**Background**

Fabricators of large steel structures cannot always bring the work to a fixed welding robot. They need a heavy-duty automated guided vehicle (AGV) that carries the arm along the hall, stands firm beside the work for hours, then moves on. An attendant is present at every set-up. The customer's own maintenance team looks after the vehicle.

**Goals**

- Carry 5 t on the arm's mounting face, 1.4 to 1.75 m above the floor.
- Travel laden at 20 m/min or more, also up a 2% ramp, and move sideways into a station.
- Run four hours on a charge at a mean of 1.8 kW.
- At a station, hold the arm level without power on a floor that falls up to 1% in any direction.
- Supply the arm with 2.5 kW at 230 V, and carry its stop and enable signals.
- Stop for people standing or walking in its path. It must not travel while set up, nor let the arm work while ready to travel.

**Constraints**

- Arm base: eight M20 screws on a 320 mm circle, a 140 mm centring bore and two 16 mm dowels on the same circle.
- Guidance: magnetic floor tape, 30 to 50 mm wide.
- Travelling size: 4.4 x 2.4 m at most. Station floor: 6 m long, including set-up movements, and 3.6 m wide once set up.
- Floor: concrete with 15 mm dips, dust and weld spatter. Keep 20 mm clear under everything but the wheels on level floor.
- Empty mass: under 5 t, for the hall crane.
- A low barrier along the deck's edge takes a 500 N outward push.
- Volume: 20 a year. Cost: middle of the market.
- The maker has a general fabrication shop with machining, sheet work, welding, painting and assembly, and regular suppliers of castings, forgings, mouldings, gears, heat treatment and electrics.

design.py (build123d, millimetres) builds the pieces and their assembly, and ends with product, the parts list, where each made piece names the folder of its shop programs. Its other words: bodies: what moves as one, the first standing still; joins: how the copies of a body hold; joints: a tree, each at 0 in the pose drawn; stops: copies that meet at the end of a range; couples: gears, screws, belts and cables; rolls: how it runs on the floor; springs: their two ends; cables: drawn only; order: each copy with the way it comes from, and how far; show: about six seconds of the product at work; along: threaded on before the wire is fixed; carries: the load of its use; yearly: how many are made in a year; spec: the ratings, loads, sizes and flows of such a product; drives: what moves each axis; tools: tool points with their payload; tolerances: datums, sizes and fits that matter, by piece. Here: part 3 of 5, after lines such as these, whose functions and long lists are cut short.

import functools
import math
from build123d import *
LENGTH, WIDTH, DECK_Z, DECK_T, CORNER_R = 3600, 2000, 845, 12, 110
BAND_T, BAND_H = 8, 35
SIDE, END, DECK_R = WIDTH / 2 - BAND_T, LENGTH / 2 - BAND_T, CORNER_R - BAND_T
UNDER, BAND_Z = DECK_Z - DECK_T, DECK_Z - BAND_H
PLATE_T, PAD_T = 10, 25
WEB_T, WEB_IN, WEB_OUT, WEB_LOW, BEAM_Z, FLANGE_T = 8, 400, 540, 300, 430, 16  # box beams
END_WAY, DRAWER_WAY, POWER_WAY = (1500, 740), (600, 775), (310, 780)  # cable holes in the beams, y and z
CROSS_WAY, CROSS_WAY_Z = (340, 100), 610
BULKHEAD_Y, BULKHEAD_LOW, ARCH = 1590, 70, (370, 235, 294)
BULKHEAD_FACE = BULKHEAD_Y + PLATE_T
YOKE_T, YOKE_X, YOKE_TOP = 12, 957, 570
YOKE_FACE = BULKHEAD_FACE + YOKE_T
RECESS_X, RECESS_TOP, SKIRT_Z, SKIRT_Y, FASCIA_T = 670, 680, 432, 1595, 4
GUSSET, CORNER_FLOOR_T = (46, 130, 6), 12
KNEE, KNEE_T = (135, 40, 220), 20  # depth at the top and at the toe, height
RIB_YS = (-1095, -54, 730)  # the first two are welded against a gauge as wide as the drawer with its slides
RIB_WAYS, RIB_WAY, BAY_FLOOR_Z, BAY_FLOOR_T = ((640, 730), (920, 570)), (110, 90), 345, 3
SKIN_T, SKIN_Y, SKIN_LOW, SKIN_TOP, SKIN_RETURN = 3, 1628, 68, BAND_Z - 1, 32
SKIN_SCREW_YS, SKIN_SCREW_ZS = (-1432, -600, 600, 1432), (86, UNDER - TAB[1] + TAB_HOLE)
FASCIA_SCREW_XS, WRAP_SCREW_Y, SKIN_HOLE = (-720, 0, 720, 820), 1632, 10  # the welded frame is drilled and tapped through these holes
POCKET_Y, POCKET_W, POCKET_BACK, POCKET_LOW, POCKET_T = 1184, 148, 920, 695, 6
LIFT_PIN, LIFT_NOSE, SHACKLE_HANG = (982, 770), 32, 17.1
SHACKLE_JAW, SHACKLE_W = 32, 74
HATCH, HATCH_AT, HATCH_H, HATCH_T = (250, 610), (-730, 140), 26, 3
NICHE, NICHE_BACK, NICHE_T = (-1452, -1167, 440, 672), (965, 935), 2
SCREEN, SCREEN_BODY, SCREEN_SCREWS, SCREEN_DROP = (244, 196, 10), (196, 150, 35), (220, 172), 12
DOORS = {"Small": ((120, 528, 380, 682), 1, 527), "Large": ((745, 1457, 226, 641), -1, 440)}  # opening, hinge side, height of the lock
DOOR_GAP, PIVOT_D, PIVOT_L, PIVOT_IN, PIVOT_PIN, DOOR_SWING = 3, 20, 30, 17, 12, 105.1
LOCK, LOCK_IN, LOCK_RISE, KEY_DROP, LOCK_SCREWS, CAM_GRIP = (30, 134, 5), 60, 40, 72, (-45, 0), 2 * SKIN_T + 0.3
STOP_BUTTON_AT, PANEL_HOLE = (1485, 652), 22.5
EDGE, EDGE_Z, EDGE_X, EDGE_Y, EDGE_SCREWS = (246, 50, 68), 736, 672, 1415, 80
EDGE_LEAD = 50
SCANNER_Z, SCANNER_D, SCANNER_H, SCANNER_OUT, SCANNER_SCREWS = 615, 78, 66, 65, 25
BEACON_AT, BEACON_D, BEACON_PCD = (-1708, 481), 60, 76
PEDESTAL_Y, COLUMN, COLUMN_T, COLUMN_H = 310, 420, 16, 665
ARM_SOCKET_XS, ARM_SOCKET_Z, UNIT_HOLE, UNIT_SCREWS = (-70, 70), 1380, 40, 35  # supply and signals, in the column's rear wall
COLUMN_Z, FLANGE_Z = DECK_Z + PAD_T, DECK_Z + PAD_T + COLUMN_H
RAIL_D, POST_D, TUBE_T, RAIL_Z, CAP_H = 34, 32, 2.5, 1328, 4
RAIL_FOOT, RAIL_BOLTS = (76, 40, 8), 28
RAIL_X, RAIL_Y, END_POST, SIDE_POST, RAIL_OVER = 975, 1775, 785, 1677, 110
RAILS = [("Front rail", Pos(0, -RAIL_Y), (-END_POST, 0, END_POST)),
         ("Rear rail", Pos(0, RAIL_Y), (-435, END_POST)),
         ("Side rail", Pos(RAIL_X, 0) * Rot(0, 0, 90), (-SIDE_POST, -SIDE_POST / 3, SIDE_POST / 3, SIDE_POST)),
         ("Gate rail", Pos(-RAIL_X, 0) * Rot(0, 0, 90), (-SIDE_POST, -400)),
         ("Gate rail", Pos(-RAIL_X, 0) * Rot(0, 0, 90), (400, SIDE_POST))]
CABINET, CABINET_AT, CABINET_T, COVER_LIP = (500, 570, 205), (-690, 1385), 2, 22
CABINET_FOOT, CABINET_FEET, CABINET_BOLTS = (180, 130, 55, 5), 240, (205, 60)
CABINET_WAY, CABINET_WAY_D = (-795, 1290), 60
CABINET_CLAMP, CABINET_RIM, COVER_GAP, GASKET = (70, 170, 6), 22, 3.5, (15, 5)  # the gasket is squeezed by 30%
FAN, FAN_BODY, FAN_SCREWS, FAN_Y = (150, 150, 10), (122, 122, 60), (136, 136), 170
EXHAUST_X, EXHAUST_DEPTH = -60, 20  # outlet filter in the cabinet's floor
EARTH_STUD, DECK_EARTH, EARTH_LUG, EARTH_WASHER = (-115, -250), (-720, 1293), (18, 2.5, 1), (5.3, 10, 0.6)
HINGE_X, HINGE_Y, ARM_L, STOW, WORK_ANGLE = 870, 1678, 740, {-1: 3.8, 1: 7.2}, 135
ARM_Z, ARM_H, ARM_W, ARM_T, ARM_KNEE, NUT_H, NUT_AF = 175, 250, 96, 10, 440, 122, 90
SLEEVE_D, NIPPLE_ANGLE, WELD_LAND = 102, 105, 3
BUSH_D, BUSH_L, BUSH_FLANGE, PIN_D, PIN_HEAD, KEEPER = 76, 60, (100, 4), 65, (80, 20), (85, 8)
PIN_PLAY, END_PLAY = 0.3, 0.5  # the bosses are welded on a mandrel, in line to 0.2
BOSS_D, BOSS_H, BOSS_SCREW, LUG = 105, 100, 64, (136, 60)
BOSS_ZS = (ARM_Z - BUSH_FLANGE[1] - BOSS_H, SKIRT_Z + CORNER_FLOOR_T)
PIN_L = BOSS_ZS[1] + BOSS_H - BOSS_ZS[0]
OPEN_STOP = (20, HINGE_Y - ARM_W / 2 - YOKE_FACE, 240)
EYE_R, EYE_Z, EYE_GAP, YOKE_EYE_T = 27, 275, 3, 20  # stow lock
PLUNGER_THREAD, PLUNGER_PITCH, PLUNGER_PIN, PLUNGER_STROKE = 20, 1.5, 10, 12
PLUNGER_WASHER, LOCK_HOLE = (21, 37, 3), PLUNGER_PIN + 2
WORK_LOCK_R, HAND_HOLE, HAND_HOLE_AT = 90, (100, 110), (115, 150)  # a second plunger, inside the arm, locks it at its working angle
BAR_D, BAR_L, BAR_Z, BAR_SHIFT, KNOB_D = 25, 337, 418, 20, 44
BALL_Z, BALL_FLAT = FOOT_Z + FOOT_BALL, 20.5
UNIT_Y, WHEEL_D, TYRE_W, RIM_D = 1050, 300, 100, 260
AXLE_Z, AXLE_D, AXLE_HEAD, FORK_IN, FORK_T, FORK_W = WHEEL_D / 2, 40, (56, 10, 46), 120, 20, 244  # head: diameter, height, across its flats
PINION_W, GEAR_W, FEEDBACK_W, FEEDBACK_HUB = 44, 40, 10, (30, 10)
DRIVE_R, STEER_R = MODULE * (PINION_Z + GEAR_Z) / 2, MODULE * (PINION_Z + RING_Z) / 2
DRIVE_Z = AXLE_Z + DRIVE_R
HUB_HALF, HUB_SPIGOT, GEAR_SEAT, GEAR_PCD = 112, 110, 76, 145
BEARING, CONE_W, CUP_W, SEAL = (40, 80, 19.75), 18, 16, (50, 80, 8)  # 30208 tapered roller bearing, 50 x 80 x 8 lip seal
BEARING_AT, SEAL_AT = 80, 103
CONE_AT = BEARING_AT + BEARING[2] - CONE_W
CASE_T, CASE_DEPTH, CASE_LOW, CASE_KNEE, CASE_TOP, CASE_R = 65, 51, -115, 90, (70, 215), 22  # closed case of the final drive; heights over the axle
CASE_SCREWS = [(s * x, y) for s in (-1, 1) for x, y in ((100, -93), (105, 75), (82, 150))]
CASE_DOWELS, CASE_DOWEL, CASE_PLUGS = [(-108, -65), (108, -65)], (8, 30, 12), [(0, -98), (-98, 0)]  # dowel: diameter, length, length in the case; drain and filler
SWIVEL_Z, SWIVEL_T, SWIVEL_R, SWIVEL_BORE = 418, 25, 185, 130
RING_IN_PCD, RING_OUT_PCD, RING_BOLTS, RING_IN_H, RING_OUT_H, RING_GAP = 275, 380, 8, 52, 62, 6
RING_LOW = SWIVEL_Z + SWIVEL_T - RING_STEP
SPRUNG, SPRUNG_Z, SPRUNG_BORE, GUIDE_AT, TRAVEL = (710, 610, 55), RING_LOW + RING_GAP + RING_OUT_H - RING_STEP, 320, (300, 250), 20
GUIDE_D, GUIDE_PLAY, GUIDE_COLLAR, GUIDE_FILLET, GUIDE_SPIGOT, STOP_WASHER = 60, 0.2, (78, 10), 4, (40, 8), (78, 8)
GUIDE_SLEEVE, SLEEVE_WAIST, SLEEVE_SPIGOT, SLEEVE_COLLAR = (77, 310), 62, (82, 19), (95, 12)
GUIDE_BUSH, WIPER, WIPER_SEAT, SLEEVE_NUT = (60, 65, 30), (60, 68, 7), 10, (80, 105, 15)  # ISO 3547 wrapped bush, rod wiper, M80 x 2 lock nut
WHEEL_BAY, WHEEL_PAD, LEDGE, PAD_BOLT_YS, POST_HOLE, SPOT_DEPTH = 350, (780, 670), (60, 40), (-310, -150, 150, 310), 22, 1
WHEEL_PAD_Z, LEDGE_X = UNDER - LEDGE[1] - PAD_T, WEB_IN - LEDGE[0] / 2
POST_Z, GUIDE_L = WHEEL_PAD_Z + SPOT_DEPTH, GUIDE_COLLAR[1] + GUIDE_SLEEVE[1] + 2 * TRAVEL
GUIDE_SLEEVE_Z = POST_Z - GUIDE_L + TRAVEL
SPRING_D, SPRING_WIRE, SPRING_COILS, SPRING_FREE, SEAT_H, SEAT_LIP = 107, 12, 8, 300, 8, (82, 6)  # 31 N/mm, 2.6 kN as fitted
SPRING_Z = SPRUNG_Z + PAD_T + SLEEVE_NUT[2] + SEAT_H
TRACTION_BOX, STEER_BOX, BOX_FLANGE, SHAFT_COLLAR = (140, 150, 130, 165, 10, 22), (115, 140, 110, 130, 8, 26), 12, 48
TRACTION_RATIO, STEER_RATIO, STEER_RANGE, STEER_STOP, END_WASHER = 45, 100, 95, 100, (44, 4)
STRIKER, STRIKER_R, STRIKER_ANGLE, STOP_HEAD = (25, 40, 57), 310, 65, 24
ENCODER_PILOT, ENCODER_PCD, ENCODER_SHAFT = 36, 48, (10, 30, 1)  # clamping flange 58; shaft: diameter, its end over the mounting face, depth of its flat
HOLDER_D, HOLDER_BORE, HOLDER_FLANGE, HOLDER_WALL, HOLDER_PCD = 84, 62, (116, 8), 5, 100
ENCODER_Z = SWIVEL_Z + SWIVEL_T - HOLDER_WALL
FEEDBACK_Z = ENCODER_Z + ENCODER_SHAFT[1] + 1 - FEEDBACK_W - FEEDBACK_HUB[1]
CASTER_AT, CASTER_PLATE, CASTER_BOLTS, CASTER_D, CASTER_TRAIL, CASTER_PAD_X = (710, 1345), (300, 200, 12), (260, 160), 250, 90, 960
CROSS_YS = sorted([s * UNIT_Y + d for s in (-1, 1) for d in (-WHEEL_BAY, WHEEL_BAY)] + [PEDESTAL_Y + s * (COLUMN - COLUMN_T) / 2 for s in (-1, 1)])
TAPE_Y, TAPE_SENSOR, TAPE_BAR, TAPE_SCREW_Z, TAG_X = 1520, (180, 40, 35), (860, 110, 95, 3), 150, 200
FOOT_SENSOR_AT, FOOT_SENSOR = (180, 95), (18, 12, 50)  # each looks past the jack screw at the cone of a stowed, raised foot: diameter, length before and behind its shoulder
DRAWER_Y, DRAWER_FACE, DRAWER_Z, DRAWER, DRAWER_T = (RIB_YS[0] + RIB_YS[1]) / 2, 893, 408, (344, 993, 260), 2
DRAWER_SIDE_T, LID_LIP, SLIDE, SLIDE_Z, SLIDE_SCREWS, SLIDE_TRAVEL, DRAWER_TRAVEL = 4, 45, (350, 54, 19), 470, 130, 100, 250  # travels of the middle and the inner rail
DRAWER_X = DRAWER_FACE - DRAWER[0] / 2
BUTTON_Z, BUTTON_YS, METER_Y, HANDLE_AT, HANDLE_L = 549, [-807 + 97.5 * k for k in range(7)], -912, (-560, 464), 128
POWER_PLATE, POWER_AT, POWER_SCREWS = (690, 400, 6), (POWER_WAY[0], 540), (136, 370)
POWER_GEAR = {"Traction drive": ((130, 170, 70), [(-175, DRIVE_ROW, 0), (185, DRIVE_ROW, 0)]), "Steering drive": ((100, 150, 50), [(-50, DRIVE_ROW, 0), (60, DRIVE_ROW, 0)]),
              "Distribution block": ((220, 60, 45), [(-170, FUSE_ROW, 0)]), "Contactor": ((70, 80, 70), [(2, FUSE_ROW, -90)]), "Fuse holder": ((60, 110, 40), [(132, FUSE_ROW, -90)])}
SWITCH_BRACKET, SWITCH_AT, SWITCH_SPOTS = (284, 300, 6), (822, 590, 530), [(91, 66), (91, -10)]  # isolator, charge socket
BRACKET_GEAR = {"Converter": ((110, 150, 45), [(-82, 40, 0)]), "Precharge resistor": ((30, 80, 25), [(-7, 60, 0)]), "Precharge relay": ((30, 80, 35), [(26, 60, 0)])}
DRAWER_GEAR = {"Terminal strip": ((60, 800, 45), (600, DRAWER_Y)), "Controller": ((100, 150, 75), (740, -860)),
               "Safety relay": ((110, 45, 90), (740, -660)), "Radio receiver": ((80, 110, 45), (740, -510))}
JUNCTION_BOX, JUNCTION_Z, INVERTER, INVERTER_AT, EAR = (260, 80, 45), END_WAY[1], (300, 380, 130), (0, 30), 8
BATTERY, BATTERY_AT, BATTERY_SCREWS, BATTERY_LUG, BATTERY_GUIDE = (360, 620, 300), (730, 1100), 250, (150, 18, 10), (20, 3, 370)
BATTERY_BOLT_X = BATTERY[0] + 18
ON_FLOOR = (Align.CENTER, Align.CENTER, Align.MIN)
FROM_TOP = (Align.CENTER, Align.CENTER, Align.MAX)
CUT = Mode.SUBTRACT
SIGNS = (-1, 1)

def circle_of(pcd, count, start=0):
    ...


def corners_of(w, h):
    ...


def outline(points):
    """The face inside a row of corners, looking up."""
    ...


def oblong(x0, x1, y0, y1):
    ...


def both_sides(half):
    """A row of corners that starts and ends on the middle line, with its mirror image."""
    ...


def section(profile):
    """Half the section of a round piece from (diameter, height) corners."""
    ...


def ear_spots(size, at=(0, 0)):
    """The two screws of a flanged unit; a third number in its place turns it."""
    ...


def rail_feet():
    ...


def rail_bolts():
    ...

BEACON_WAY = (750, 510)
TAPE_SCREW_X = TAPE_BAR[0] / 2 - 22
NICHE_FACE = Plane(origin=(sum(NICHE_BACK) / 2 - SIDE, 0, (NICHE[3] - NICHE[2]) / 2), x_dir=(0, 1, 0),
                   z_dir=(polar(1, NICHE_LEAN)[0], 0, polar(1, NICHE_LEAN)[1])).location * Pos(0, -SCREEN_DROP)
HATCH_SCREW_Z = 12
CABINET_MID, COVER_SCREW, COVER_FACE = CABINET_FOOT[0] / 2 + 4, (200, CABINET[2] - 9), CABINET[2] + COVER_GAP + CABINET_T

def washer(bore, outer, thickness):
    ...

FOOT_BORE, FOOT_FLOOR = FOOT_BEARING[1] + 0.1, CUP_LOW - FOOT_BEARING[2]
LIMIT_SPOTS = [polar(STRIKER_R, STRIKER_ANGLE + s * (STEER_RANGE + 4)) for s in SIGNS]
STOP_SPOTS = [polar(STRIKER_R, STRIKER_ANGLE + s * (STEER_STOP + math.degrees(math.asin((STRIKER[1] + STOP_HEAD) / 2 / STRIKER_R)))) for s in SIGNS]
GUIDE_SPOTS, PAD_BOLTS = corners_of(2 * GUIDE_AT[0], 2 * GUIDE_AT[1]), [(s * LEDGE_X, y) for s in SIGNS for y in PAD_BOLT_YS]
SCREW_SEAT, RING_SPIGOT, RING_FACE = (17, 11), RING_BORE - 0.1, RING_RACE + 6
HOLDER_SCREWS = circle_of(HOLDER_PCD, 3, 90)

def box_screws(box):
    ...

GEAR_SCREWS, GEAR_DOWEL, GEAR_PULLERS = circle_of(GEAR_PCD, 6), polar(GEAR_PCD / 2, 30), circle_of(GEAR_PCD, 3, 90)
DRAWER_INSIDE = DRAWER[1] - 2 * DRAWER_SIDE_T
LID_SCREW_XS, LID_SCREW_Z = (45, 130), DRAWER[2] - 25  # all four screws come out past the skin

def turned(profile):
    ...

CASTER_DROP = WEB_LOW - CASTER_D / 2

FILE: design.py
def make_caster_fork():
    with BuildPart() as fork:
        with BuildSketch(Plane.YZ.offset(-107)):
            with BuildLine():
                nose = CenterArc((CASTER_TRAIL, -CASTER_DROP), 35, 215, 145)
                Polyline(nose @ 1, (CASTER_TRAIL + 35, -26), (-75, -26), (-75, -45), nose @ 0)
            make_face()
            with Locations((CASTER_TRAIL, -CASTER_DROP)):
                Circle(15.05, mode=CUT)
        extrude(amount=214, dir=(1, 0, 0))
        with Locations((0, 0, -37.9)):
            Box(186, 400, 300, align=FROM_TOP, mode=CUT)
        with Locations((0, 0, -24)):
            Cylinder(72, 4, align=FROM_TOP)
        Hole(25.05, 40)
    return fork.part


def make_caster_wheels():
    half = [(0, 112), (44, 112), (44, 107.1), (30, 107.1), (30, 92.9), (80, 92.9), (80, 80), (200, 80), (200, 90), (CASTER_D - 8, 90), (CASTER_D, 86), (CASTER_D, 14), (CASTER_D - 8, 10), (80, 10)]
    return turned(half + [(d, -z) for d, z in half[::-1]])


def make_safety_edge():
    """Rubber contact strip between two end caps."""
    length, height, depth = EDGE
    with BuildPart() as edge:
        for reach, less in ((length / 2, 0), (length / 2 - 14, 1)):
            with BuildSketch(Plane.YZ):
                Rectangle(height - less, 30, align=(Align.CENTER, Align.MIN))
                with Locations((0, 30)):
                    Ellipse((height - less) / 2, depth - 30 - less)
                split(bisect_by=Plane.XZ, keep=Keep.BOTTOM)
            if less:
                with Locations((0, 0, 6)):
                    Box(2 * reach, height + 2, depth, align=ON_FLOOR, mode=CUT)
            extrude(amount=reach, both=True)
        with Locations([(s * EDGE_SCREWS, 0) for s in SIGNS]):
            Hole(2.5, 12)
    return edge.part


def button_barrel():
    return section([(0, 0), (22, 0), (22, -16), (20, -16), (20, -46), (0, -46)])


def make_stop_button():
    with BuildPart() as button:
        revolve(button_barrel())
        revolve(section([(0, 0), (32, 0), (32, 12), (22, 12), (22, 24), (46, 26), (46, 34), (34, 39), (0, 41)]))
    return button.part


def make_selector():
    with BuildPart() as selector:
        revolve(button_barrel())
        revolve(section([(0, 0), (35, 0), (35, 10), (30, 14), (0, 14)]))
        with BuildSketch(Plane.XY.offset(14)):
            SlotOverall(32, 11, rotation=60)
        extrude(amount=18)
    return selector.part


def make_panel_lamp():
    with BuildPart() as lamp:
        revolve(button_barrel())
        revolve(section([(0, 0), (35, 0), (35, 14), (28, 20), (0, 22)]))
    return lamp.part


def make_legend_plate():
    with BuildPart() as plate:
        with BuildSketch():
            with Locations((0, 11)):
                RectangleRounded(36, 58, 4)
            Circle(PANEL_HOLE / 2, mode=CUT)
        extrude(amount=1.5)
    return plate.part


def ring_nut(d):
    with BuildPart() as nut:
        with BuildSketch():
            RegularPolygon(d / 2 + 4, 8, major_radius=False)
            Circle(d / 2, mode=CUT)
        extrude(amount=7)
    return nut.part


def make_battery_meter():
    """Two windows in its face: charge and hours."""
    with BuildPart() as meter:
        revolve(section([(0, -45), (52, -45), (52, 0), (84, 0), (84, 4), (78, 8), (62, 8), (62, 5), (0, 5)]))
        with Locations((0, 0, 5)):
            with GridLocations(0, 20, 1, 2):
                Box(40, 11, 1, align=FROM_TOP, mode=CUT)
    return meter.part


def make_drawer_handle():
    half = HANDLE_L / 2
    with BuildPart() as handle:
        with BuildLine(Plane.XZ) as path:
            FilletPolyline((-half, 0), (-half, 32), (half, 32), (half, 0), radius=14)
        with BuildSketch():
            with Locations((-half, 0)):
                Circle(5)
        sweep(path=path.wire())
        with Locations((-half, 0), (half, 0)):
            Cylinder(11, 4, align=ON_FLOOR)
            Hole(2.5, 12)
    return handle.part


def make_slide_outer():
    length, height, width = SLIDE
    with BuildPart() as rail:
        lipped = [(0, 0), (height / 2, 0), (height / 2, width - 2), (height / 2 - 7, width - 2), (height / 2 - 7, width - 4), (height / 2 - 3, width - 4), (height / 2 - 3, 7), (0, 7)]
        extrude(Plane.YZ * outline(both_sides(lipped)), amount=length / 2, both=True)
        with Locations([(s * SLIDE_SCREWS, 0) for s in SIGNS]):
            Hole(3)
    return rail.part


def make_slide_middle():
    length, height, width = SLIDE
    with BuildPart() as rail:
        lipped = [(0, 7.1), (height / 2 - 3.05, 7.1), (height / 2 - 3.05, width - 4.1), (12, width - 4.1), (12, 13), (16, 13), (16, 9), (0, 9)]
        extrude(Plane.YZ * outline(both_sides(lipped)), amount=length / 2, both=True)
    return rail.part


def make_slide_inner():
    length, _, width = SLIDE
    with BuildPart() as rail:
        tee = [(0, 9.1), (15.95, 9.1), (15.95, 12.9), (11, 12.9), (11, width), (0, width)]
        extrude(Plane.YZ * outline(both_sides(tee)), amount=length / 2, both=True)
        with Locations([(s * (SLIDE_SCREWS - 20), 0) for s in SIGNS]):
            Hole(3)
    return rail.part


def make_lock_body():
    with BuildPart() as body:
        with BuildSketch():
            RectangleRounded(*LOCK[:2], 5)
        extrude(amount=LOCK[2])
        with Locations((0, LOCK_RISE)):
            Cylinder(11, 2 * SKIN_T, align=FROM_TOP)
            Hole(7.05)
        with Locations([(0, y) for y in LOCK_SCREWS]):
            Hole(2)
    return body.part


def make_lock_handle():
    """The origin is on its spindle."""
    with BuildPart() as handle:
        with BuildSketch(Plane.XY.offset(LOCK[2] + 0.1)):
            with Locations((0, -LOCK_RISE)):
                RectangleRounded(20, LOCK[1] - 22, 6)
        extrude(amount=6)
        revolve(section([(0, 6), (14, 6), (14, -CAM_GRIP), (0, -CAM_GRIP)]))
        with Locations((0, 0, -CAM_GRIP)):
            Box(7, 7, SKIN_T - 0.2, align=FROM_TOP)
            Hole(2.5, 10)
        with BuildSketch(Plane.XY.offset(LOCK[2] + 6.1)):
            Circle(7.5)  # the recess over the spindle
            with Locations((0, -KEY_DROP)):
                Circle(7)  # the rim of the key cylinder
                Circle(6, mode=CUT)
        extrude(amount=-2, mode=CUT)
    return handle.part


def make_door_keys():
    """One key in the lock, its twin on the ring."""
    with BuildPart() as keys:
        with BuildSketch(Plane.YZ):
            Rectangle(8, 12, align=(Align.CENTER, Align.MIN))
            with Locations((0, 18), (-32, 28)):
                Circle(10)
            with Locations((-14, 24)):
                Circle(11)
                Circle(9.5, mode=CUT)
            with Locations((-53, 28)):
                Rectangle(28, 7)
        extrude(amount=1, both=True)
    return keys.part

def make_touchscreen():
    with BuildPart() as screen:
        with BuildSketch():
            RectangleRounded(*SCREEN[:2], 6)
        extrude(amount=SCREEN[2])
        Box(*SCREEN_BODY, align=FROM_TOP)
        with Locations((0, 4, SCREEN[2])):
            Box(SCREEN[0] - 24, SCREEN[1] - 32, 2, align=FROM_TOP, mode=CUT)
        with Locations(corners_of(*SCREEN_SCREWS)):
            Hole(2, 7)
        with Locations((0, 0, -SCREEN_BODY[2])):
            Box(30, 14, 6, align=FROM_TOP)
    return screen.part


def make_screen_glass():
    with BuildPart() as glass:
        with Locations((0, 4, SCREEN[2] - 2)):
            Box(SCREEN[0] - 24, SCREEN[1] - 32, 1.5, align=ON_FLOOR)
        with Locations((-5, -4, SCREEN[2] - 0.5)):
            Box(SCREEN[0] - 54, SCREEN[1] - 70, 0.6, align=FROM_TOP, mode=CUT)  # the display, inside its border
        with Locations((SCREEN[0] / 2 - 22, 38, SCREEN[2] - 0.5)):
            with GridLocations(0, 11, 1, 5):
                Box(11, 7, 1, align=ON_FLOOR)  # membrane keys
    return glass.part


def make_scanner():
    """Its back is on z = 0, its top toward +y."""
    with BuildPart() as scanner:
        Box(SCANNER_D, SCANNER_H, SCANNER_OUT, align=ON_FLOOR)
        with Locations(Plane.XZ):
            with Locations((0, SCANNER_OUT)):
                Cylinder(SCANNER_D / 2, SCANNER_H)
        add(make_scanner_window(), mode=CUT)
        with Locations([(s * SCANNER_SCREWS, 0) for s in SIGNS]):
            Hole(3, 15)
    return scanner.part


def make_scanner_window():
    with BuildPart(mode=Mode.PRIVATE) as window:
        with BuildSketch(Plane.XZ):
            with Locations((0, SCANNER_OUT)):
                Circle(SCANNER_D / 2)
                Rectangle(SCANNER_D, 15, align=(Align.CENTER, Align.MAX))
                Circle(SCANNER_D / 2 - 6, mode=CUT)
            add(oblong(-SCANNER_D, SCANNER_D, 0, SCANNER_OUT - 15), mode=CUT)
        extrude(amount=11, both=True)
    return window.part


BEACON_TIERS, BEACON_TIER, BEACON_VENTS = (156, 233, 310), 66, (120, 136)


def make_beacon():
    waists = [p for z in BEACON_TIERS for p in ((BEACON_D, z), (BEACON_D - 10, z), (BEACON_D - 10, z + BEACON_TIER), (BEACON_D, z + BEACON_TIER))]
    with BuildPart() as beacon:
        revolve(section([(0, 0), (94, 0), (94, 14), (76, 22), (BEACON_D, 26), *waists, (BEACON_D, 390), (BEACON_D - 14, 397), (0, 397)]))
        with Locations(Pos(0, 0, 26)):
            with Locations(circle_of(BEACON_PCD, 3, 90)):
                CounterBoreHole(2.25, 4, 18)
        with Locations([(0, 0, z) for z in BEACON_VENTS]):
            with PolarLocations(BEACON_D / 2, 18):
                Box(6, 4, 11, mode=CUT)  # the buzzer's vents
    return beacon.part


def make_beacon_lens():
    return washer(BEACON_D - 10, BEACON_D, BEACON_TIER)


def make_floor_sensor(size, screws):
    with BuildPart() as sensor:
        Box(*size, align=FROM_TOP)
        Cylinder(7, 12, align=ON_FLOOR)
        with Locations([(s * screws, 0) for s in SIGNS]):
            Hole(2.5, 12)
    return sensor.part


def make_housing(size, sockets=(), fins=0):
    """A flanged unit with keyed sockets on its face."""
    width, height, depth = size
    with BuildPart() as unit:
        with BuildSketch():
            RectangleRounded(width, height + 4 * EAR, 4)
            with Locations(ear_spots(size)):
                Circle(2.75, mode=CUT)
        extrude(amount=3)
        Box(*size, align=ON_FLOOR)
        if fins:
            with Locations([(s * width / 2, 0, depth / 2) for s in SIGNS]):
                with GridLocations(0, height / (fins + 1), 1, fins):
                    Box(16, height / (2 * fins + 2), depth - 12, mode=CUT)
        for x, y, d in sockets:
            with Locations((x, y, depth)):
                Box(d + 6, d + 6, SOCKET_H, align=ON_FLOOR)
    return unit.part


def make_battery():
    depth, width, height = BATTERY
    with BuildPart() as battery:
        Box(*BATTERY, align=ON_FLOOR)
        fillet(battery.edges().filter_by(Axis.Z), 8)
        with Locations([(8 - depth / 2, s * (width + BATTERY_LUG[1]) / 2) for s in SIGNS]):
            Box(BATTERY_LUG[0] - 8, *BATTERY_LUG[1:], align=(Align.MIN, Align.CENTER, Align.MIN))
        with Locations((depth / 2, 0)):
            Box(36, width - 60, 5, align=(Align.MIN, Align.CENTER, Align.MIN))
            with Locations([(BATTERY_BOLT_X - depth, s * BATTERY_SCREWS) for s in SIGNS]):
                Hole(5.5)
            with Locations([(0, POLE_Y, z) for z in BATTERY_POLES]):
                Box(2 * POLE_OUT, 30, 16, align=(Align.MIN, Align.MIN, Align.CENTER))
            with Locations((0, 80, 200)):
                Box(50, 160, 24)
                Box(34, 130, 24, mode=CUT)
                Box(17, 130, 24, align=(Align.MAX, Align.CENTER, Align.CENTER))
    return battery.part


def make_panel_unit(front):
    """Isolator or socket: a flange with two screws, a barrel behind it, and a knob, a shroud or a sprung lid in front."""
    with BuildPart() as unit:
        with BuildSketch():
            RectangleRounded(90, 60, 10)
            with Locations([(s * UNIT_SCREWS, 0) for s in SIGNS]):
                Circle(2.75, mode=CUT)
        extrude(amount=4)
        Cylinder(UNIT_HOLE / 2 - 0.5, 45, align=FROM_TOP)
        Cylinder(25, 20 if front == "knob" else 25, align=ON_FLOOR)
        if front == "knob":
            Box(12, 60, 40, align=ON_FLOOR)
        elif front == "lid":
            with Locations((0, 0, 25)):
                Cylinder(27, 5, align=ON_FLOOR)
            with Locations((0, 26, 18)):
                Box(24, 8, 12, align=ON_FLOOR)
        else:
            with Locations((0, 0, 25)):
                Hole(21, 15)
    return unit.part


SOCKET_H = 8
BATTERY_POLES, POLE_Y, POLE_OUT = (265, 243, 225, 207), -265, 13  # heights of the angled plugs: plus, minus, data, charge
SOCKETS = {"Traction drive": [(0, 60, 16), (-35, 25, 8), (35, -20, 7), (0, -60, 16)],
           "Steering drive": [(0, 55, 10), (-25, 30, 7), (25, 20, 6), (-25, 0, 4), (0, -5, 4), (30, -20, 7), (0, -55, 10)],
           "Converter": [(0, 40, 10), (0, -50, 7)], "Distribution block": [(x, 0, 16) for x in (-90, -55, -20, 15)] + [(75, 10, 15), (75, -15, 15), (100, 10, 3)],
           "Contactor": [(-18, 0, 15), (18, 0, 15), (-20, -28, 5)], "Precharge resistor": [(0, 25, 3), (0, -25, 3)], "Precharge relay": [(0, 25, 3), (0, -25, 3), (0, 0, 4)],
           "Fuse holder": [(s * 15, y, 15) for y in (40, -32) for s in SIGNS] + [(-15, -4, 16), (15, -4, 7), (0, 18, 3)],
           "Junction box": [(s * 105, z, 5) for s in SIGNS for z in (-24, 0, 24)] + [(x, -20, 6) for x in range(-75, 76, 30)] + [(0, 20, 12)],
           "Inverter": [], "Controller": [(0, 0, 8)], "Safety relay": [(0, 0, 8)], "Radio receiver": [(0, 0, 6)], "Terminal strip": []}

HOUSINGS = {"Junction box": JUNCTION_BOX, "Inverter": INVERTER, **{name: size for name, (size, _) in (POWER_GEAR | BRACKET_GEAR | DRAWER_GEAR).items()}}
SCREWS = {"Tape bar screw": ("ISO4762", 6, 12), "Skin screw": ("ISO7380", 8, 12), "Fascia screw": ("ISO7380", 8, 12), "Cam screw": ("ISO7380", 5, 8),
          "Lock screw": ("ISO7380", 4, 8), "Screen screw": ("ISO4762", 4, 8), "Edge screw": ("ISO4762", 5, 12), "Hatch screw": ("ISO7380", 8, 12),
          "Rail bolt": ("ISO4017", 8, 20), "Cabinet bolt": ("ISO4017", 8, 25), "Cover screw": ("ISO7380", 5, 8), "Splash screw": ("ISO4762", 6, 10),
          "Fan screw": ("ISO4762", 4, 8), "Earth screw": ("ISO4762", 5, 10), "Post bolt": ("ISO4762", 20, 50), "Keeper screw": ("ISO4762", 16, 35),
          "Boss screw": ("ISO4026", 12, 20), "Bar screw": ("ISO4026", 10, 10), "Outer ring screw": ("ISO4762", 12, 50), "Inner ring screw": ("ISO4762", 12, 70),
          "Gear screw": ("ISO4762", 10, 50), "Gearbox screw": ("ISO4762", 10, 30), "End bolt": ("ISO4017", 12, 25), "Encoder screw": ("ISO4762", 4, 12),
          "Feedback screw": ("ISO4026", 5, 10), "Caster bolt": ("ISO4017", 16, 35), "Lid screw": ("ISO7380", 4, 8), "Slide screw": ("ISO4762", 6, 16),
          "Runner screw": ("ISO4762", 6, 12), "Handle screw": ("ISO4762", 5, 10), "Drawer gear screw": ("ISO4762", 5, 8), "Board screw": ("ISO4762", 3, 6),
          "Power plate screw": ("ISO4762", 8, 16), "Power gear screw": ("ISO4762", 5, 8), "Socket screw": ("ISO4762", 5, 10), "Battery bolt": ("ISO4017", 10, 30),
          "Inverter screw": ("ISO4762", 5, 8), "Junction screw": ("ISO4762", 5, 12), "Scanner screw": ("ISO4762", 6, 25), "Stack light screw": ("ISO4762", 4, 16),
          "Sensor screw": ("ISO4762", 5, 12), "Pad bolt": ("ISO4762", 16, 50), "Stop bolt": ("ISO4017", 16, 35), "Steering stop": ("ISO4762", 16, 20),
          "Steering gearbox screw": ("ISO4762", 8, 30), "Holder screw": ("ISO4762", 6, 20), "Case screw": ("ISO4762", 8, 35), "Case plug": ("ISO4017", 10, 16),
          "Strip screw": ("ISO10642", 6, 16), "Battery stop": ("ISO4762", 12, 20)}


# ---- Where the copies stand

X, Y, Z = Vector(1, 0, 0), Vector(0, 1, 0), Vector(0, 0, 1)
TURNS, FLIP = [Location(), Rot(0, 0, 180)], Rot(180, 0, 0)


def aimed(origin, normal, x_dir=None):
    return Plane(origin=origin, x_dir=x_dir, z_dir=normal).location


def to_front(x, y, z):
    return aimed((x, y, z), -Y, X)


def to_rear(x, y, z):
    return aimed((x, y, z), Y, -X)


def to_side(x, y, z):
    return aimed((x, y, z), X, Y)


def each(outer, *inner):
    """Every inner place in every outer one."""
    return [a * b for a in outer for b in inner]


def twice(*places):
    return each(TURNS, *places)


def spots(points, z, turn=Location()):
    return [Pos(x, y, z) * turn for x, y in points]


def through_beam(side, y, z):
    """On the outer faces of both webs of a box beam."""
    return [aimed((side * x, y, z), side * way * X, Y) for x, way in ((WEB_IN, -1), (WEB_OUT, 1))]


def mounted(gear, face):
    return {name: [face * Pos(x, y) * Rot(0, 0, turn) for x, y, turn in places] for name, (_, places) in gear.items()}


def lock_spot(hand):
    """The stow lock in the arm's own coordinates: both eyes just touch the face opposite."""
    angle, out = math.radians(STOW[hand]), ARM_W / 2 + EYE_R
    return Pos((out * math.cos(angle) - (HINGE_Y - YOKE_FACE - EYE_R)) / math.sin(angle), -hand * out)


HANDS = SIGNS * 2
HINGES = twice(*[Pos(s * HINGE_X, -HINGE_Y) for s in SIGNS])
ARM_ANGLE = {-1: -STOW[-1], 1: 180 + STOW[1]}
ARMS = [hinge * Rot(0, 0, ARM_ANGLE[hand]) for hinge, hand in zip(HINGES, HANDS)]
SLEEVES = [arm * Pos(0, 0, ARM_Z) * Rot(0, 0, hand * NIPPLE_ANGLE) for arm, hand in zip(ARMS, HANDS)]
LOCKS = [arm * lock_spot(hand) for arm, hand in zip(ARMS, HANDS)]
PLUNGERS = each(LOCKS, Pos(0, 0, EYE_Z + ARM_T + EYE_GAP + YOKE_EYE_T))
WORK_PLUNGERS = each(ARMS, Pos(WORK_LOCK_R, 0, ARM_Z + ARM_H - WELD_LAND - ARM_T - PLUNGER_WASHER[2]) * FLIP)
JACKS = each(ARMS, Pos(ARM_L, 0, BALL_Z))
BARS = each(JACKS, to_side(BAR_SHIFT, 0, BAR_Z))
UNITS = twice(Pos(0, -UNIT_Y))
AXLES = each(UNITS, aimed((0, 0, AXLE_Z), X, -Z))
HUB_ENDS = each(AXLES, FLIP, Location())
DRIVE_PLATES = each(UNITS, to_side(-FORK_IN - FORK_T, 0, AXLE_Z))
TRACTION = each(UNITS, aimed((-FORK_IN - FORK_T, 0, DRIVE_Z), X, -Z))
STEERING = each(UNITS, aimed((0, -STEER_R, SWIVEL_Z), Z, Y))
GEAR_MOTORS = [m for pair in zip(TRACTION, STEERING) for m in pair]
PINIONS = [motor * Pos(0, 0, box[5]) for motor, box in zip(GEAR_MOTORS, (TRACTION_BOX, STEER_BOX) * 2)]
HOLDERS = each(UNITS, Pos(0, STEER_R, SWIVEL_Z))
ENCODERS = each(UNITS, Pos(0, STEER_R, ENCODER_Z))
FEEDBACK = each(UNITS, Pos(0, STEER_R, FEEDBACK_Z) * Rot(0, 0, 90))
GUIDES = each(UNITS, *spots(GUIDE_SPOTS, 0))
SLEEVE_ENDS = each(GUIDES, Pos(0, 0, GUIDE_SLEEVE_Z), Pos(0, 0, GUIDE_SLEEVE_Z + GUIDE_SLEEVE[1]) * FLIP)
CASTERS = spots(corners_of(2 * CASTER_AT[0], 2 * CASTER_AT[1]), WEB_LOW)
RIBS = twice(*[to_front(WEB_OUT, y + PLATE_T / 2, UNDER) for y in RIB_YS])
POCKETS = twice(*[Pos(0, s * POCKET_Y) for s in SIGNS])
STOP_BUTTONS = twice(*[to_side(SIDE + SKIN_T, s * STOP_BUTTON_AT[0], STOP_BUTTON_AT[1]) for s in SIGNS])
SIDE_EDGES = twice(*[to_side(SIDE + SKIN_T, s * EDGE_Y, EDGE_Z) for s in SIGNS])
END_EDGES = twice(*[to_front(s * EDGE_X, -END - FASCIA_T, EDGE_Z) for s in SIGNS])
SCANNERS = twice(to_front(0, -BULKHEAD_FACE, SCANNER_Z))
BEACON = aimed((RECESS_X, *BEACON_AT), -X, -Y)
NICHE_AT = Pos(SIDE, (NICHE[0] + NICHE[1]) / 2, NICHE[2])
DOOR_AT = [to_side(SIDE, box[0] + LOCK_IN if hinge > 0 else box[1] - LOCK_IN, z) for box, hinge, z in DOORS.values()]
SPINDLES = each(DOOR_AT, Pos(0, LOCK_RISE, SKIN_T))
DOOR_AXES = [(SIDE - PIVOT_D / 2, box[hinge > 0] - hinge * PIVOT_IN, box[2], box[3]) for box, hinge, _ in DOORS.values()]
HATCH_ENDS = each([Pos(*HATCH_AT)], *twice(to_front(0, HATCH_T - HATCH[1] / 2, DECK_Z + HATCH_SCREW_Z - 2)))
CABINET_PLACE = aimed((*CABINET_AT, DECK_Z + CABINET_FOOT[1] + CABINET[1] / 2), -X, -Y)
SPLASH_PLACE = Pos(WEB_OUT, (RIB_YS[1] + RIB_YS[2]) / 2, WEB_LOW) * FLIP
COVER_PLACE = CABINET_PLACE * Pos(0, 0, COVER_FACE)
FILTERS = [COVER_PLACE * Pos(0, FAN_Y), CABINET_PLACE * aimed((EXHAUST_X, -CABINET[1] / 2, CABINET[2] / 2), -Y, X)]
CABINET_CLAMPS = [CABINET_PLACE * aimed((s * CABINET_BOLTS[0], CABINET_T - CABINET[1] / 2, CABINET_MID), Y, X) for s in SIGNS]
COVER_SPOTS = [CABINET_PLACE * aimed((s * CABINET[0] / 2, k * COVER_SCREW[0], COVER_SCREW[1]), s * X) for s in SIGNS for k in SIGNS]
EARTH_STUDS = [CABINET_PLACE * Pos(*EARTH_STUD), COVER_PLACE * Pos(*EARTH_STUD) * Rot(0, 180, 0)]
EARTH_SEATS = each(EARTH_STUDS, Pos(0, 0, CABINET_T)) + [Pos(*DECK_EARTH, DECK_Z) * Rot(0, 0, 90)]
EARTH_LUGS = each(EARTH_SEATS, Pos(0, 0, EARTH_WASHER[2]))
CROSS_BEAMS = [to_front(0, y + PLATE_T / 2, UNDER) for y in CROSS_YS]
DRAWER_AT = Pos(DRAWER_X, DRAWER_Y, DRAWER_Z)
SLIDES = [aimed((DRAWER_X, DRAWER_Y + s * (DRAWER[1] / 2 + SLIDE[2]), SLIDE_Z), -s * Y, X) for s in SIGNS]
BUTTONS = [to_side(DRAWER_FACE, y, BUTTON_Z) for y in BUTTON_YS]
POWER_PLACE = to_side(WEB_OUT, *POWER_AT)
SWITCH_PLACE = to_front(*SWITCH_AT)
COLUMN_BACK = to_rear(0, PEDESTAL_Y + COLUMN / 2 - COLUMN_T, COLUMN_Z)
PANEL_UNITS = each([SWITCH_PLACE], *spots(SWITCH_SPOTS, 0)) + [COLUMN_BACK * Pos(x, ARM_SOCKET_Z - COLUMN_Z, COLUMN_T) for x in ARM_SOCKET_XS]
FOOT_SENSORS = twice(*[to_front(s * FOOT_SENSOR_AT[0], -BULKHEAD_Y, FOOT_SENSOR_AT[1]) for s in SIGNS])
LEGEND = Pos(0, 0, 1.5)

AT = {
    "Deck": [Pos(0, 0, UNDER)],
    "End band": twice(Pos(0, -END, BAND_Z)),
    "Side band": twice(Pos(SIDE + BAND_T / 2, 0, BAND_Z)),
    "Inner web": twice(to_side(WEB_IN, 0, UNDER)),
    "Outer web": [to_side(x, 0, UNDER) for x in (WEB_OUT - WEB_T, -WEB_OUT)],
    "Beam flange": twice(Pos(WEB_OUT - WEB_T, 0, BEAM_Z)),
    "Cross beam": CROSS_BEAMS,
    "Wheel ledge": each(UNITS, *twice(Pos(LEDGE_X, 0, UNDER - LEDGE[1]))),
    "Drawer rib": RIBS[:2],
    "Rib": RIBS[2:],
    "Sill": twice(Pos(SIDE, 0, SKIN_LOW) * Rot(0, 0, 90)),
    "Short caster pad": twice(Pos(CASTER_AT[0], -CASTER_AT[1], WEB_LOW)),
    "Long caster pad": twice(Pos(*CASTER_AT, WEB_LOW)),
    "Bulkhead": twice(to_front(0, -BULKHEAD_Y, UNDER)),
    "Hinge knee": twice(*[to_side(x, -BULKHEAD_Y, WEB_LOW) for x in (HINGE_X, -HINGE_X - KNEE_T)]),
    "Yoke": twice(to_front(0, -BULKHEAD_FACE, YOKE_TOP)),
    "Cheek": [turn * to_side(x, -END, UNDER) for turn, x in zip(TURNS + TURNS[1:], (-RECESS_X - PLATE_T, -RECESS_X - PLATE_T, RECESS_X))],
    "Beacon cheek": [to_side(RECESS_X, -END, UNDER)],
    "Yoke gusset": twice(*[to_side(x, -YOKE_FACE, YOKE_TOP) for x in (-RECESS_X, RECESS_X - GUSSET[2])]),
    "Corner floor": [hinge * (Pos(0, 0, SKIRT_Z) if hand > 0 else Pos(0, 0, BOSS_ZS[1]) * Rot(0, 180, 0)) for hinge, hand in zip(HINGES, HANDS)],
    "Hinge boss": each(HINGES, *[Pos(0, 0, z) for z in BOSS_ZS]),
    "Hinge lug": each(HINGES, *[Pos(0, 0, z + (BOSS_H - LUG[1]) / 2) for z in BOSS_ZS]),
    "Open stop": twice(*[Pos(s * (YOKE_X - OPEN_STOP[0] / 2), -YOKE_FACE, ARM_Z + 5) for s in SIGNS]),
    "Yoke eye": [lock * Pos(0, 0, EYE_Z + ARM_T + EYE_GAP) * Rot(0, 0, -ARM_ANGLE[hand]) for lock, hand in zip(LOCKS, HANDS)],
    "Skin tab": twice(*[to_side(SIDE - PLATE_T, y, SKIN_SCREW_ZS[1]) for y in (*SKIN_SCREW_YS, -WRAP_SCREW_Y, WRAP_SCREW_Y)],
                      *[to_front(x, PLATE_T - END, SKIN_SCREW_ZS[1]) for x in FASCIA_SCREW_XS]),
    "Hatch coaming": HATCH_ENDS,
    "Lifting pocket": each(POCKETS, Pos(POCKET_BACK, 0, POCKET_LOW)),
    "Pocket floor": each(POCKETS, Pos(SIDE, 0, POCKET_LOW)),
    "Lifting lug": each(POCKETS, to_front(LIFT_PIN[0], PAD_T / 2, LIFT_PIN[1])),
    "Pocket rib": each(POCKETS, to_front(WEB_OUT, PLATE_T / 2, UNDER)),
    "Shackle": each(POCKETS, to_side(LIFT_PIN[0], 0, LIFT_PIN[1]) * Rot(-SHACKLE_HANG, 0, 0)),
    "Shackle pin": each(POCKETS, to_front(LIFT_PIN[0], -SHACKLE_W / 2, LIFT_PIN[1])),
    "Bay floor": [Pos(WEB_OUT, DRAWER_Y, BAY_FLOOR_Z)],
    "Battery guide": each([Pos(*BATTERY_AT, WEB_LOW + PAD_T)], *twice(Pos(0, BATTERY[1] / 2 + BATTERY_LUG[1] + 1 + BATTERY_GUIDE[1], BATTERY_GUIDE[0]) * FLIP)),
    "Scanner bracket": SCANNERS,
    "Switch bracket": [SWITCH_PLACE],
    "Tape bar": twice(Pos(0, -BULKHEAD_Y, BULKHEAD_LOW)),
    "Tape bar screw": twice(*[to_rear(s * TAPE_SCREW_X, TAPE_BAR[3] - BULKHEAD_Y, TAPE_SCREW_Z) for s in SIGNS]),
    "End way grommet": [place for side in SIGNS for s in SIGNS for place in through_beam(side, s * END_WAY[0], END_WAY[1])],
    "Drawer way grommet": through_beam(1, -DRAWER_WAY[0], DRAWER_WAY[1]),
    "Power way grommet": [place for side in SIGNS for place in through_beam(side, *POWER_WAY)],
    "Rib grommet": [place * Pos(x - WEB_OUT, z - UNDER, PLATE_T) for place, (x, z) in zip(RIBS, (RIB_WAYS[0], *RIB_WAYS, RIB_WAYS[1]))],
    "Cross way grommet": each(CROSS_BEAMS, Pos(0, CROSS_WAY_Z - UNDER, PLATE_T)),
    "Lead grommet": twice(*[to_rear(s * (EDGE_X - EDGE_LEAD), -BULKHEAD_Y, EDGE_Z) for s in SIGNS], to_rear(0, -BULKHEAD_Y, SCANNER_Z)) + [to_rear(BEACON_WAY[0], -BULKHEAD_Y, BEACON_WAY[1])],

    "Fascia": twice(Pos(0, -END, SKIRT_Z)),
    "Control skin": [to_side(SIDE, 0, UNDER)],
    "Far skin": [TURNS[1] * to_side(SIDE, 0, UNDER)],
    "Skin screw": twice(*[to_side(SIDE + SKIN_T, y, z) for y in SKIN_SCREW_YS for z in SKIN_SCREW_ZS]),
    "Fascia screw": twice(*[to_front(x, -END - FASCIA_T, SKIN_SCREW_ZS[1]) for x in FASCIA_SCREW_XS],
                          *[aimed((s * (SIDE + FASCIA_T), -WRAP_SCREW_Y, SKIN_SCREW_ZS[1]), s * X) for s in SIGNS]),
    "Small door": DOOR_AT[:1],
    "Large door": DOOR_AT[1:],
    "Door pivot": [p for x, y, low, high in DOOR_AXES for p in (Pos(x, y, low) * FLIP, Pos(x, y, high - 0.5))],
    "Pivot bracket": [Pos(x, y, z) * turn for (x, y, low, high), turn in zip(DOOR_AXES, (FLIP, Location())) for z in (low - PLATE_T / 2, high + PLATE_T / 2)],
    "Door stop": [to_side(SIDE, box[hinge < 0], z + LOCK_RISE) for box, hinge, z in DOORS.values()],
    "Lock body": each(DOOR_AT, Pos(0, 0, SKIN_T)),
    "Lock handle": SPINDLES,
    "Door keys": [SPINDLES[0] * Pos(0, -KEY_DROP, LOCK[2] + 6.1)],
    "Lock cam": [spindle * Pos(0, 0, -CAM_GRIP - SKIN_T) * Rot(0, 0, 90 + 90 * hinge) for spindle, (_, hinge, _) in zip(SPINDLES, DOORS.values())],
    "Cam screw": each(SPINDLES, Pos(0, 0, -CAM_GRIP - SKIN_T) * FLIP),
    "Lock screw": each(DOOR_AT, *[Pos(0, y) * FLIP for y in LOCK_SCREWS]),
    "Screen niche": [NICHE_AT],
    "Niche cheek": [to_front(SIDE, y, NICHE[2]) for y in (NICHE[0], NICHE[1] + NICHE_T)],
    "Touchscreen": [NICHE_AT * NICHE_FACE],
    "Screen glass": [NICHE_AT * NICHE_FACE],
    "Screen screw": each([NICHE_AT * NICHE_FACE], *spots(corners_of(*SCREEN_SCREWS), -NICHE_T, FLIP)),
    "Safety edge": SIDE_EDGES + END_EDGES,
    "Edge screw": [edge * Pos(s * EDGE_SCREWS, 0, -t) * FLIP for edges, t in ((SIDE_EDGES, SKIN_T), (END_EDGES, FASCIA_T)) for edge in edges for s in SIGNS],
    "Stop legend": STOP_BUTTONS,
    "Stop button": each(STOP_BUTTONS, LEGEND),
    "Stop button nut": each(STOP_BUTTONS, Pos(0, 0, -SKIN_T) * FLIP),
    "Hatch lid": [Pos(*HATCH_AT, DECK_Z + HATCH_H) * FLIP],
    "Hatch screw": each(HATCH_ENDS, Pos(0, 0, HATCH_T)),

    "Pedestal base": [Pos(0, PEDESTAL_Y, DECK_Z)],
    "Column side": [to_side(x, PEDESTAL_Y, COLUMN_Z) for x in (-COLUMN / 2, COLUMN / 2 - COLUMN_T)],
    "Column face": [to_front(0, PEDESTAL_Y - COLUMN / 2 + COLUMN_T, COLUMN_Z)],
    "Column back": [COLUMN_BACK],
    "Arm flange": [Pos(0, PEDESTAL_Y, FLANGE_Z)],
    **{name: [place * Pos(posts[0] - RAIL_OVER, 0, RAIL_Z) for rail, place, posts in RAILS if rail == name] for name, _, _ in RAILS},
    "Rail post": each(rail_feet(), Pos(0, 0, RAIL_FOOT[2])),
    "Rail foot": rail_feet(),
    "Rail cap": [place * aimed((posts[-(s > 0)] + s * RAIL_OVER, 0, RAIL_Z), s * X) for _, place, posts in RAILS for s in SIGNS],
    "Rail bolt": rail_bolts(),
    "Cabinet foot": each([Pos(CABINET_AT[0] - CABINET_MID, CABINET_AT[1], DECK_Z + CABINET_FOOT[1] / 2)], *twice(to_rear(0, -CABINET_FEET, 0))),
    "Deck grommet": [Pos(*CABINET_WAY, DECK_Z)],
    "Cabinet": [CABINET_PLACE],
    "Cabinet rim": [CABINET_PLACE * Pos(0, 0, CABINET[2] - CABINET_T)],
    "Cabinet grommet": [Pos(*CABINET_WAY, DECK_Z + CABINET_FOOT[1] + CABINET_T)],
    "Cabinet clamp": CABINET_CLAMPS,
    "Cabinet bolt": each(CABINET_CLAMPS, *[Pos(0, s * CABINET_BOLTS[1], CABINET_CLAMP[2]) for s in SIGNS]),
    "Cabinet nut": each(CABINET_CLAMPS, *[Pos(0, s * CABINET_BOLTS[1], -CABINET_T - CABINET_FOOT[3]) * FLIP for s in SIGNS]),
    "Cabinet cover": [COVER_PLACE * FLIP],
    "Cover gasket": [COVER_PLACE * Pos(0, 0, -CABINET_T) * FLIP],
    "Cover screw": each(COVER_SPOTS, Pos(0, 0, CABINET_T + 0.2)),
    "Filter fan": FILTERS[:1],
    "Exhaust filter": FILTERS[1:],
    "Fan screw": each(FILTERS, *spots(corners_of(*FAN_SCREWS), -CABINET_T, FLIP)),
    "Earth stud": EARTH_STUDS,
    "Earth washer": EARTH_SEATS,
    "Earth lug": EARTH_LUGS,
    "Earth nut": each(EARTH_LUGS[:2], Pos(0, 0, EARTH_LUG[2])),
    "Earth screw": each(EARTH_LUGS[2:], Pos(0, 0, EARTH_LUG[2])),

    "Arm sleeve": SLEEVES,
    "Grease nipple": each(SLEEVES, to_side(SLEEVE_D / 2, 0, ARM_H / 2)),
    "Arm bush": each(ARMS, Pos(0, 0, ARM_Z), Pos(0, 0, ARM_Z + ARM_H) * FLIP),
    "Thrust washer": each(ARMS, Pos(0, 0, ARM_Z + ARM_H + BUSH_FLANGE[1])),
    **{name: [arm * to_front(0, (s * hand * (ARM_W - ARM_T) + ARM_T) / 2, ARM_Z) for arm, hand in zip(ARMS, HANDS)] for name, s in (("Arm web", 1), ("Arm back web", -1))},
    "Arm top": each(ARMS, Pos(0, 0, ARM_Z + ARM_H)),
    "Arm bottom": each(ARMS, Pos(0, 0, ARM_Z + WELD_LAND)),
    "Arm eye": [lock * Pos(0, 0, EYE_Z) * Rot(0, 0, 90 - 90 * hand) for lock, hand in zip(LOCKS, HANDS)],
    "Plunger body": PLUNGERS,
    "Plunger pin": PLUNGERS,
    "Work plunger body": WORK_PLUNGERS,
    "Work plunger pin": each(WORK_PLUNGERS, Pos(0, 0, PLUNGER_STROKE)),
    "Plunger washer": each(WORK_PLUNGERS, FLIP),
    "Hinge pin": each(HINGES, Pos(0, 0, BOSS_ZS[0])),
    "Pin keeper": each(HINGES, Pos(0, 0, BOSS_ZS[0] + PIN_L)),
    "Keeper screw": each(HINGES, Pos(0, 0, BOSS_ZS[0] + PIN_L + KEEPER[1])),
    "Boss screw": each(HINGES, *[to_front(0, -(PIN_D - PIN_PLAY) / 2 - SCREWS["Boss screw"][2], z + BOSS_SCREW) for z in BOSS_ZS]),
    "Jack nut": each(ARMS, Pos(ARM_L, 0, ARM_Z)),
    "Jack screw": JACKS,
    "Jack bar": BARS,
    "Bar screw": each(JACKS, Pos(0, 0, BAR_Z + BAR_D / 2 + SCREWS["Bar screw"][2])),
    "Ball knob": each(BARS, *[turn * Pos(0, 0, BAR_L / 2) for turn in (Location(), FLIP)]),
    "Jack foot": JACKS,
    "Ball cup": JACKS,
    "Foot bearing race": each(JACKS, Pos(0, 0, FOOT_FLOOR)),
    "Foot bearing washer": each(JACKS, Pos(0, 0, FOOT_FLOOR)),
    "Foot screw": each(JACKS, Pos(0, 0, -BALL_FLAT) * FLIP),

    "Wheel pad": each(UNITS, Pos(0, 0, WHEEL_PAD_Z)),
    "Pad bolt": each(UNITS, *spots(PAD_BOLTS, WHEEL_PAD_Z, FLIP)),
    "Guide post": each(GUIDES, Pos(0, 0, POST_Z)),

    "Post bolt": each(GUIDES, Pos(0, 0, WHEEL_PAD_Z + PAD_T)),
    "Spring seat": each(GUIDES, Pos(0, 0, SPRING_Z - SEAT_H)),
    "Wheel spring": each(GUIDES, Pos(0, 0, SPRING_Z)),
    "Stop washer": each(GUIDES, Pos(0, 0, POST_Z - GUIDE_L) * FLIP),
    "Stop bolt": each(GUIDES, Pos(0, 0, POST_Z - GUIDE_L - STOP_WASHER[1]) * FLIP),
    "Sprung plate": each(UNITS, Pos(0, 0, SPRUNG_Z)),
    "Guide sleeve": SLEEVE_ENDS[::2],
    "Sleeve nut": each(GUIDES, Pos(0, 0, SPRUNG_Z + PAD_T)),
    "Guide bush": each(SLEEVE_ENDS, Pos(0, 0, WIPER_SEAT)),
    "Guide wiper": each(SLEEVE_ENDS, Pos(0, 0, WIPER_SEAT - WIPER[2])),
    "Limit switch": each(UNITS, *spots(LIMIT_SPOTS, SPRUNG_Z + PAD_T)),
    "Steering stop": each(UNITS, *spots(STOP_SPOTS, SPRUNG_Z, FLIP)),
    "Slewing outer ring": each(UNITS, Pos(0, 0, RING_LOW + RING_GAP)),
    "Outer ring screw": each(UNITS, *spots(circle_of(RING_OUT_PCD, RING_BOLTS, 22.5), SPRUNG_Z + PAD_T)),
    "Slewing inner ring": each(UNITS, Pos(0, 0, RING_LOW)),
    "Inner ring screw": each(UNITS, *spots(circle_of(RING_IN_PCD, RING_BOLTS), RING_LOW + RING_IN_H)),
    "Swivel plate": each(UNITS, Pos(0, 0, SWIVEL_Z)),
    "Fork plate": each(UNITS, to_side(FORK_IN, 0, AXLE_Z)),
    "Drive plate": DRIVE_PLATES,
    "Gear case": each(DRIVE_PLATES, Pos(0, 0, FORK_T)),
    "Case seal": each(DRIVE_PLATES, Pos(0, 0, FORK_T + CASE_DEPTH)),
    "Case screw": each(DRIVE_PLATES, *spots(CASE_SCREWS, 0, FLIP)),
    "Case plug": each(DRIVE_PLATES, *spots(CASE_PLUGS, 0, FLIP)),
    "Case dowel": each(DRIVE_PLATES, *spots(CASE_DOWELS, FORK_T + CASE_DOWEL[2] - CASE_DOWEL[1])),
    "Gear guard": each(UNITS, *twice(Pos(0, -STEER_R, SWIVEL_Z + SWIVEL_T))),
    "Throat grommet": each(UNITS, Pos(0, 0, SWIVEL_Z + SWIVEL_T)),
    "Striker": each(UNITS, Rot(0, 0, STRIKER_ANGLE) * Pos(STRIKER_R, 0, SWIVEL_Z + SWIVEL_T)),
    "Wheel axle": each(AXLES, Pos(0, 0, -FORK_IN - FORK_T)),
    "Axle washer": each(AXLES, Pos(0, 0, FORK_IN + FORK_T)),
    "Axle nut": each(AXLES, Pos(0, 0, FORK_IN + FORK_T + 6)),
    "Cone spacer": each(AXLES, Pos(0, 0, -CONE_AT)),
    "Seal spacer": each(HUB_ENDS, Pos(0, 0, BEARING_AT + BEARING[2])),
    "Bearing cone": each(HUB_ENDS, Pos(0, 0, BEARING_AT)),
    "Bearing cup": each(HUB_ENDS, Pos(0, 0, BEARING_AT)),
    "Hub seal": each(HUB_ENDS, Pos(0, 0, SEAL_AT)),
    "Wheel hub": AXLES,
    "Tyre": AXLES,
    "Wheel gear": each(AXLES, Pos(0, 0, -GEAR_SEAT - GEAR_W)),
    "Gear screw": each(AXLES, *spots(GEAR_SCREWS, SCREW_SEAT[1] - GEAR_SEAT - GEAR_W, FLIP)),
    "Gear dowel": each(AXLES, Pos(*GEAR_DOWEL, -GEAR_SEAT - 25)),
    **{f"{kind} {part}": places for kind, places in (("Traction", TRACTION), ("Steering", STEERING)) for part in ("gearbox", "shaft", "motor", "rotor", "brake", "motor encoder")},
    "Gearbox screw": each(TRACTION, *spots(box_screws(TRACTION_BOX), -BOX_FLANGE, FLIP)),
    "Steering gearbox screw": each(STEERING, *spots(box_screws(STEER_BOX), -BOX_FLANGE, FLIP)),
    "Traction pinion": PINIONS[::2],
    "Pinion": PINIONS[1::2],
    "End washer": each(PINIONS, Pos(0, 0, PINION_W)),
    "End bolt": each(PINIONS, Pos(0, 0, PINION_W + END_WASHER[1])),
    "Encoder holder": HOLDERS,
    "Holder screw": each(HOLDERS, *spots(HOLDER_SCREWS, -HOLDER_FLANGE[1], FLIP)),
    "Angle encoder": ENCODERS,
    "Angle encoder shaft": each(ENCODERS, Rot(0, 0, 90)),
    "Encoder screw": each(ENCODERS, *spots(circle_of(ENCODER_PCD, 3), HOLDER_WALL)),
    "Feedback gear": FEEDBACK,
    "Feedback screw": each(FEEDBACK, to_side(ENCODER_SHAFT[0] / 2 - ENCODER_SHAFT[2] + SCREWS["Feedback screw"][2], 0, FEEDBACK_W + FEEDBACK_HUB[1] / 2)),
    "Caster plate": CASTERS,
    "Caster fork": CASTERS,
    "Caster wheels": each(CASTERS, to_side(0, CASTER_TRAIL, -CASTER_DROP)),
    "Caster bolt": each(CASTERS, *spots(corners_of(*CASTER_BOLTS), -CASTER_PLATE[2], FLIP)),

    "Drawer tray": [DRAWER_AT],
    "Drawer side": each([DRAWER_AT], *[to_front(0, y, 0) for y in (-DRAWER_INSIDE / 2, DRAWER[1] / 2)]),
    "Drawer lid": [DRAWER_AT * Pos(0, 0, DRAWER[2] + 2 * DRAWER_T) * FLIP],
    "Lid screw": [DRAWER_AT * aimed((x, s * (DRAWER[1] / 2 + DRAWER_T + 0.2), LID_SCREW_Z), s * Y) for s in SIGNS for x in LID_SCREW_XS],
    "Slide outer": SLIDES,
    "Slide middle": SLIDES,
    "Slide inner": SLIDES,
    "Slide screw": each(SLIDES, *[Pos(s * SLIDE_SCREWS, 0, -PLATE_T) * FLIP for s in SIGNS]),
    "Runner screw": each(SLIDES, *[Pos(s * (SLIDE_SCREWS - 20), 0, SLIDE[2] + DRAWER_SIDE_T) for s in SIGNS]),
    "Drawer handle": [to_side(DRAWER_FACE, *HANDLE_AT)],
    "Handle screw": [to_side(DRAWER_FACE - DRAWER_T, *HANDLE_AT) * Pos(s * HANDLE_L / 2, 0) * FLIP for s in SIGNS],
    "Battery meter": [to_side(DRAWER_FACE, METER_Y, BUTTON_Z)],
    "Meter nut": [to_side(DRAWER_FACE - DRAWER_T, METER_Y, BUTTON_Z) * FLIP],
    "Legend plate": BUTTONS,
    "Buzzer": each(BUTTONS[:1], LEGEND),
    "Power lamp": each(BUTTONS[1:2], LEGEND),
    "Selector": each(BUTTONS[2:5] + BUTTONS[6:], LEGEND),
    "Panel stop button": each(BUTTONS[5:6], LEGEND),
    "Panel nut": each(BUTTONS, Pos(0, 0, -DRAWER_T) * FLIP),
    **{name: [Pos(*at, DRAWER_Z + DRAWER_T)] for name, (_, at) in DRAWER_GEAR.items()},
